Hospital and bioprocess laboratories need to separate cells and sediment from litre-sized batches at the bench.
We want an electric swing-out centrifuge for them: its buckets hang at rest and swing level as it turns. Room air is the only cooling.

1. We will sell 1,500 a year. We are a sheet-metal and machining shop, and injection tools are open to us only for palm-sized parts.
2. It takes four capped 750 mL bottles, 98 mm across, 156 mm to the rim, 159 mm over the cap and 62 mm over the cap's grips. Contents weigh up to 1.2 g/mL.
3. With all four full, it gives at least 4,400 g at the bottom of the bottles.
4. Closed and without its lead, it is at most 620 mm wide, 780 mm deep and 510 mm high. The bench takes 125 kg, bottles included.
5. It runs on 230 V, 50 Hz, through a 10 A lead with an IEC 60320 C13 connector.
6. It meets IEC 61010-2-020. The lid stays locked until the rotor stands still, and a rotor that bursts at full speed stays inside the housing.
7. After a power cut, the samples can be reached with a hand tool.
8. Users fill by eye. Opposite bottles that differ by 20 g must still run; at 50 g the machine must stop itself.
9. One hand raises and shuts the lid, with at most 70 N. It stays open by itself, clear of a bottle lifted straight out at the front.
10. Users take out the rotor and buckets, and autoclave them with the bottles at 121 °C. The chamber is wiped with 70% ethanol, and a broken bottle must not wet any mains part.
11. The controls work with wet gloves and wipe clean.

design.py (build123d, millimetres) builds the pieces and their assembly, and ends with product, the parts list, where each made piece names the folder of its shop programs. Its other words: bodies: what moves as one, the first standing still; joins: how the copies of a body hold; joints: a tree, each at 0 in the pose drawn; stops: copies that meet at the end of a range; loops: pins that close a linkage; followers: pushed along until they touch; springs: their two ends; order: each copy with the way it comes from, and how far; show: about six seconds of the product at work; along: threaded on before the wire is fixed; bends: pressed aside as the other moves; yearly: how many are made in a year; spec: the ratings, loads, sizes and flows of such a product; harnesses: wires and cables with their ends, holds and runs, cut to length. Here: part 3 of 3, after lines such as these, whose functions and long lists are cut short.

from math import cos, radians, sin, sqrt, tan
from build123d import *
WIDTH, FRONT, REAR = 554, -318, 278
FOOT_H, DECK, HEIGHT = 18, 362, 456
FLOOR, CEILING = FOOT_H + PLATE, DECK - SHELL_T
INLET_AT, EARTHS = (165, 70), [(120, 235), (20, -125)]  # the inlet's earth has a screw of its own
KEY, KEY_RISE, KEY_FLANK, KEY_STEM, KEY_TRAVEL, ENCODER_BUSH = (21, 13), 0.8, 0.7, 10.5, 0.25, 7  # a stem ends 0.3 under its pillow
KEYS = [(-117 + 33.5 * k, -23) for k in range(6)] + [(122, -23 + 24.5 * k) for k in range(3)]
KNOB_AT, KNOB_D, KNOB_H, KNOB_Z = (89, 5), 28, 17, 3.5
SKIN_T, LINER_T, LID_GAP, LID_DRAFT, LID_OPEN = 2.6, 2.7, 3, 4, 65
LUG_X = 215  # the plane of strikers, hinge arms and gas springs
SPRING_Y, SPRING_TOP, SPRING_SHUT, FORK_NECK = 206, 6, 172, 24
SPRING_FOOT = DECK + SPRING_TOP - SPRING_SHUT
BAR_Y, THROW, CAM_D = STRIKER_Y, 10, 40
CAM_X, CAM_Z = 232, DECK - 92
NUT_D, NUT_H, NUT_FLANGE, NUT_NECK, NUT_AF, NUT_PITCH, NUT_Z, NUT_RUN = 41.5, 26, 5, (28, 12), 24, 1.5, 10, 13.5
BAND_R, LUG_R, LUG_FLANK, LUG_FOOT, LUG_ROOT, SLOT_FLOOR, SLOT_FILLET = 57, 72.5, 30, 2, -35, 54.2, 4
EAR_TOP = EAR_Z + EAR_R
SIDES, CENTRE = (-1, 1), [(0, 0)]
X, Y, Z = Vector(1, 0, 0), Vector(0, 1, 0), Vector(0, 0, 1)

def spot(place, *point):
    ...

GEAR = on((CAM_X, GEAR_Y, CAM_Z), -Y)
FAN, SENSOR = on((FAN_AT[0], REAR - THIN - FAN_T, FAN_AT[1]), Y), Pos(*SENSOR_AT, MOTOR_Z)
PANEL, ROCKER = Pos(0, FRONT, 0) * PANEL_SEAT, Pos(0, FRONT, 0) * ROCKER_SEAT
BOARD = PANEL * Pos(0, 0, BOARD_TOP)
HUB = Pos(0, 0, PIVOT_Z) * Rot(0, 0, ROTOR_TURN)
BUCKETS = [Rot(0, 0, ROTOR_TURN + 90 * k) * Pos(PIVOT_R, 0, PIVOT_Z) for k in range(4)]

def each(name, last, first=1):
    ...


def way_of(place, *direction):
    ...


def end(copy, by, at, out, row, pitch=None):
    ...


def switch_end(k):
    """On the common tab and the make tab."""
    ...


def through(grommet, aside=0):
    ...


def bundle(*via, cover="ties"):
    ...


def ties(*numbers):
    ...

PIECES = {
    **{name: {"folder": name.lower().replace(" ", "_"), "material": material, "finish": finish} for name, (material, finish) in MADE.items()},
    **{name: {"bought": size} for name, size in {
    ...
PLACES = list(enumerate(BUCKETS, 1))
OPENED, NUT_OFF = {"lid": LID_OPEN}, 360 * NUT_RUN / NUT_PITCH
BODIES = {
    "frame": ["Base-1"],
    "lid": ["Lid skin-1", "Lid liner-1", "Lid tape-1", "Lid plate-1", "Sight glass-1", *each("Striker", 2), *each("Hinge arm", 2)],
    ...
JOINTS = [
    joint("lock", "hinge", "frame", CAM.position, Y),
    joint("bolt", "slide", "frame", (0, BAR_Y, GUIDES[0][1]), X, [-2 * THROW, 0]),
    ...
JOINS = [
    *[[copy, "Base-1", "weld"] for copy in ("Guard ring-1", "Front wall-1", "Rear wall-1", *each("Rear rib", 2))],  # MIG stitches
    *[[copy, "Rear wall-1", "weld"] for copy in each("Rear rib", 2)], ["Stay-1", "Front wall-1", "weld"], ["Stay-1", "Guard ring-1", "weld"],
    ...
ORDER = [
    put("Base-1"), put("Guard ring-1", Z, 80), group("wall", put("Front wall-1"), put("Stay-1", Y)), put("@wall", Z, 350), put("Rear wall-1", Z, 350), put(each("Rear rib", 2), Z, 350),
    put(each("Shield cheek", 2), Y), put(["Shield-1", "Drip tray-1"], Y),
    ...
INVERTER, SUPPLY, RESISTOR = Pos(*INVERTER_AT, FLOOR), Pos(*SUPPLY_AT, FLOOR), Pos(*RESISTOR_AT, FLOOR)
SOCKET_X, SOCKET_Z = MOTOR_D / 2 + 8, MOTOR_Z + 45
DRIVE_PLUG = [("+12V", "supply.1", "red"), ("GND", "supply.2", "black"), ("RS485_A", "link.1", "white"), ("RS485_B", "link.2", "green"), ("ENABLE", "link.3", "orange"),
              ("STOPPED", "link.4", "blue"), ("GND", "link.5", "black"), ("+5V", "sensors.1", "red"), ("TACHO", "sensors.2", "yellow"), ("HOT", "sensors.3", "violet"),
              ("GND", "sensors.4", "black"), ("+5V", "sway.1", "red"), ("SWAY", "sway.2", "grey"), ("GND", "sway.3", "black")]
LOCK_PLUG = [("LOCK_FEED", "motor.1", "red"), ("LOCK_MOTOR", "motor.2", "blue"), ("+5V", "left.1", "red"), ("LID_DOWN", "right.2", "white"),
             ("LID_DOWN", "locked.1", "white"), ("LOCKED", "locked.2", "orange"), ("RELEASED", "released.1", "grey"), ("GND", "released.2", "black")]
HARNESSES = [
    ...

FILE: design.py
    {"name": "Mains out", "after": "@lock motor",
     "ends": {"switch": end("Mains switch-1", "spade 6.3", spot(ROCKER, 0, 0, -26), way_of(ROCKER, 0, 0, -1), way_of(ROCKER, 0, 1, 0), 11),
              "inverter": end("Inverter-1", "ferrule", spot(INVERTER, -5, -65, 20), -Y, X, 7.6),
              "supply": end("Power supply-1", "ferrule", spot(SUPPLY, 7.6, 39, 11), Y, -X, 7.6),
              "cutout": end("Brake resistor-1", "lead", spot(RESISTOR, 92, -22, 8), X, Y, 4),  # its thermal switch cuts the mains if the chopper shorts
              "earth": end("Earth screw-2", "ring M4", (*EARTHS[1], FLOOR), X, Z)},
     "holds": ties(7, 8, 11),
     "runs": [bundle("switch", 225, through(3, -3), "t8", 105, "inverter", cover="sleeve"), bundle("inverter", 115, "t7", 92, "supply", cover="sleeve"), ["t7", 58, "earth"],
              bundle("t8", 138, "t11", 212, "cutout", cover="sleeve")],
     "wires": [["L1", "switch.1", "cutout.1", "0.75 mm2 silicone brown", 4.8], ["N1", "switch.2", "inverter.2", "0.75 mm2 blue", 4.8],
               ["L2", "cutout.2", "inverter.1", "0.75 mm2 silicone brown", 4.8],
               ["L2", "inverter.1", "supply.1", "0.75 mm2 brown", 0.3], ["N1", "inverter.2", "supply.2", "0.75 mm2 blue", 0.3],
               ["PE", "earth.1", "inverter.3", "1 mm2 green-yellow"], ["PE", "inverter.3", "supply.3", "0.75 mm2 green-yellow"]]},
    {"name": "Motor", "after": "@lock motor",
     "ends": {"inverter": end("Inverter-1", "ferrule", spot(INVERTER, 10, 65, 40), Y, X, 7.6), "motor": end("Motor-1", "Mini-Fit 2x2", (SOCKET_X, 10, SOCKET_Z), Y, X)},
     "holds": ties(9),
     "runs": [bundle("inverter", 125, "t9", 175, "motor", cover="braid")],
     "wires": [[net, f"inverter.{k}", f"motor.{k}", f"0.75 mm2 {colour}", amps] for k, (net, colour, amps) in enumerate((("U", "black", 3.5), ("V", "brown", 3.5), ("W", "grey", 3.5), ("PE", "green-yellow", 0)), 1)]},
    {"name": "Brake", "after": "@lock motor",
     "ends": {"inverter": end("Inverter-1", "ferrule", spot(INVERTER, -20, 65, 16), Y, X, 7.6), "resistor": end("Brake resistor-1", "lead", spot(RESISTOR, 92, -20, 15), X, Y, 6)},
     "runs": [["inverter", 140, "resistor"]],
     "wires": [[net, f"inverter.{k}", f"resistor.{k}", "0.75 mm2 silicone white", 1] for k, net in enumerate(("DC+", "BRAKE"), 1)]},
    {"name": "Fan", "after": "@lock motor",
     "ends": {"inverter": end("Inverter-1", "JST PH 2", spot(INVERTER, -32, 65, 48), Y, X), "fan": end("Fan-1", "lead", spot(FAN, 54, 42), -Y, Z, 2)},
     "holds": ties(10),
     "runs": [["inverter", 175, "t10", 150, "fan"]],
     "wires": [["FAN+", "inverter.1", "fan.1", "AWG24 red", 0.3], ["FAN-", "inverter.2", "fan.2", "AWG24 black", 0.3]]},
    {"name": "Drive signals", "after": "@lock motor",
     "ends": {"board": {"board": "Control board-1", "ref": "J1", "fitted_in_place": True}, "supply": end("Power supply-1", "ferrule", spot(SUPPLY, -11.4, 39, 11), Y, X, 7.6),
              "link": end("Inverter-1", "JST PH 5", spot(INVERTER, -30, -65, 48), -Y, X), "sensors": end("Motor-1", "JST XH 4", (-SOCKET_X, -10, SOCKET_Z), -Y, X),
              "sway": end("Imbalance sensor-1", "lead", spot(SENSOR, -10, 0, 8), -X, Y, 2)},
     "holds": ties(16, 5, 6),
     "runs": [bundle("board", 200, "t16", 215, through(1), "t5"), ["t5", 120, "t6", 150, "sensors"], ["t6", 120, "sway"], ["t5", 160, "supply"], bundle("t5", 330, [0, -140, 70], "link", cover="sleeve")],
     "wires": [[net, f"board.{k}", to, f"AWG24 {colour}", 1 if k < 3 else 0.02] for k, (net, to, colour) in enumerate(DRIVE_PLUG, 1)]},
    {"name": "Lock", "after": "@lock motor",
     "ends": {"board": {"board": "Control board-1", "ref": "J2", "fitted_in_place": True}, "motor": end("Gear motor-1", "solder", spot(GEAR, 0, -7, -62), -Z, X, 22),
              "left": switch_end(1), "locked": switch_end(2), "released": switch_end(3), "right": switch_end(4)},
     "holds": ties(17, 12, 13, 14, 15),
     "runs": [bundle("board", 165, "t17", 125, through(2), "t12", 98, "t13", 103, "t14"), ["t14", 120, "t15", 150, "left"], ["t15", 60, "locked"], ["t14", 75, "released"],
              ["t12", 225, "motor"], ["t12", 190, "right"]],
     "wires": [[net, f"board.{k}", to, f"AWG24 {colour}", 0.6 if k < 3 else 0.02] for k, (net, to, colour) in enumerate(LOCK_PLUG, 1)]
     + [["LEFT_DOWN", "left.2", "right.1", "AWG24 green", 0.02]]},
]

LID_GRIP, LID_LOADS = (0, -330, DECK + 8), ["weight", *each("Gas spring tube", 2)]
ACTS = [
    {"act": "switch on", "joint": "rocker", "from": 0, "to": 16, "grip": "Rocker-1", "at": spot(ROCKER, 10, 0, 5.4), "by": ["the switch's own toggle spring"], "curve": [[0, 0], [7, 5], [10, 1], [16, 5]]},
    {"act": "door", "joint": "lid", "from": 0, "to": LID_OPEN, "grip": "Lid skin-1", "at": LID_GRIP, "by": LID_LOADS, "curve": [[0, 5], [30, -2], [LID_OPEN, -14]]},
    {"act": "rotor fix", "joint": "nut", "from": NUT_OFF, "to": 0, "grip": "Rotor nut-1", "at": spot(HUB, 0, NUT_AF / 2, NUT_Z + NUT_H - 6), "hold": "Rotor-1",
     "by": [["Rotor nut-1", "Motor shaft-1"], ["Rotor nut-1", "Disc spring-1"]], "curve": [[NUT_OFF, 300], [108, 50], [0, 5000]]},
    {"act": "bucket hang", "joint": "bucket 1.slide", "from": 120, "to": 0, "grip": "Bucket-1", "at": spot(BUCKETS[0], BAND_R, 0, EAR_TOP - 2), "by": ["weight"], "curve": [[120, -12], [0, -12]]},
    {"act": "screw cap", "joint": "cap 1", "from": 1080, "to": 0, "grip": "Bottle cap-1", "at": spot(BUCKETS[0], 28, 0, 70), "hold": "Bottle-1",
     "by": [["Bottle cap-1", "Bottle-1"]], "curve": [[1080, 20], [40, 30], [0, 1500]]},
    {"act": "bottle into bucket", "joint": "bottle 1", "from": 120, "to": 0, "grip": "Bottle cap-1", "at": spot(BUCKETS[0], 28, 0, 70), "by": ["weight"], "curve": [[120, -1], [0, -1]]},
    # The hand stops at about 28 N, when the lid switches trip; the lock draws down the last 1.8
    {"act": "lid latch", "joint": "lid", "from": LID_OPEN, "to": 0, "grip": "Lid skin-1", "at": LID_GRIP, "by": [*LID_LOADS, ["Lid liner-1", "Gasket-1"]],
     "curve": [[LID_OPEN, 23], [30, 13], [1, 9], [0, 56]]},
    {"act": "knob detent", "joint": "knob", "from": 0, "to": 18, "grip": "Knob-1", "at": spot(PANEL, KNOB_AT[0] + KNOB_D / 2, KNOB_AT[1], 12), "by": ["the encoder's own detent"], "curve": [[0, 0], [5, 10], [13, -5], [18, 0]]},
    {"act": "key press", "joint": "key 9", "from": 0, "to": KEY_TRAVEL, "grip": "Tact button-9", "at": spot(BOARD, *KEYS[8], KEY_STEM), "by": ["the switch's own snap dome"],
     "curve": [[0, 0], [0.15, 3.5], [0.2, 2], [KEY_TRAVEL, 4]]},
]


def swing(angle):
    return {f"bucket {k}.turn": angle for k, _ in PLACES}


product = {
    "name": "Benchtop swing-out centrifuge",
    "yearly": 1500,
    "pieces": PIECES,
    "bodies": BODIES,
    "joins": JOINS,
    "joints": JOINTS,
    "stops": [{"joint": "lid", "at": LID_OPEN, "between": ["Lid plate-1", "Hinge bracket-1"]}, {"joint": "lid", "at": 0, "between": ["Lid liner-1", "Gasket-1"]}],
    "loops": [{"type": "slot", "between": ["bolt", "lock"], "at": (CAM_X + THROW, BAR_Y, CAM_Z), "axis": Y, "along": Z},
              *[{"between": [f"strut tube {k}", "lid"], "at": (s * LUG_X, SPRING_Y, DECK + SPRING_TOP), "axis": X} for k, s in enumerate(SIDES, 1)]],
    "followers": [{"joint": f"plunger {k}", "between": [f"Plunger-{k}", copy], "toward": -1} for k, copy in enumerate(("Striker-1", "Lock bar-1", "Lock bar-1", "Striker-2"), 1)]
    + [{"joint": "rotor", "between": ["Circlip-1", "Rotor nut-1"], "toward": -1}],
    "bends": [["Boot-1", "Bowl-1"]],
    "springs": [{"copy": f"Gas spring tube-{k}", "from": ["frame", (s * LUG_X, SPRING_Y, SPRING_FOOT)], "to": ["lid", (s * LUG_X, SPRING_Y, DECK + SPRING_TOP)]} for k, s in enumerate(SIDES, 1)],
    "order": ORDER,
    "harnesses": HARNESSES,
    "show": [{"move": {"rocker": 16}, "seconds": 0.2}, {"light": True, "seconds": 0.2}, {"move": {"lid": LID_OPEN}, "seconds": 1.2},
             {"move": {"spindle": 360, "fan": 720, **swing(90)}, "seconds": 1.2}, {"move": {"spindle": 1080, "fan": 1440}, "seconds": 1, "steady": True}, {"move": {"spindle": 1440, "fan": 2160, **swing(0)}, "seconds": 1.2},
             {"move": {"lid": 0}, "seconds": 1}, {"move": {"lock": 180}, "seconds": 0.5}],
    "spec": {"size": [WIDTH, 753, HEIGHT], "volts": 230, "watts": 1000, "rpm": 4600, "rcf": 4920, "range_c": [2, 40],
             "wetted": ["Bottle-1", "Bottle cap-1"], "meets": ["water", "ethanol", "autoclave"],
             "work": [{"drive": "lock", "by": "motor", "out": "bolt", "travel": 2 * THROW, "newtons": 60, "rated": 900}],
             "acts": [{"hold": "Base-1", "source": "worked", **act} for act in ACTS]},
}
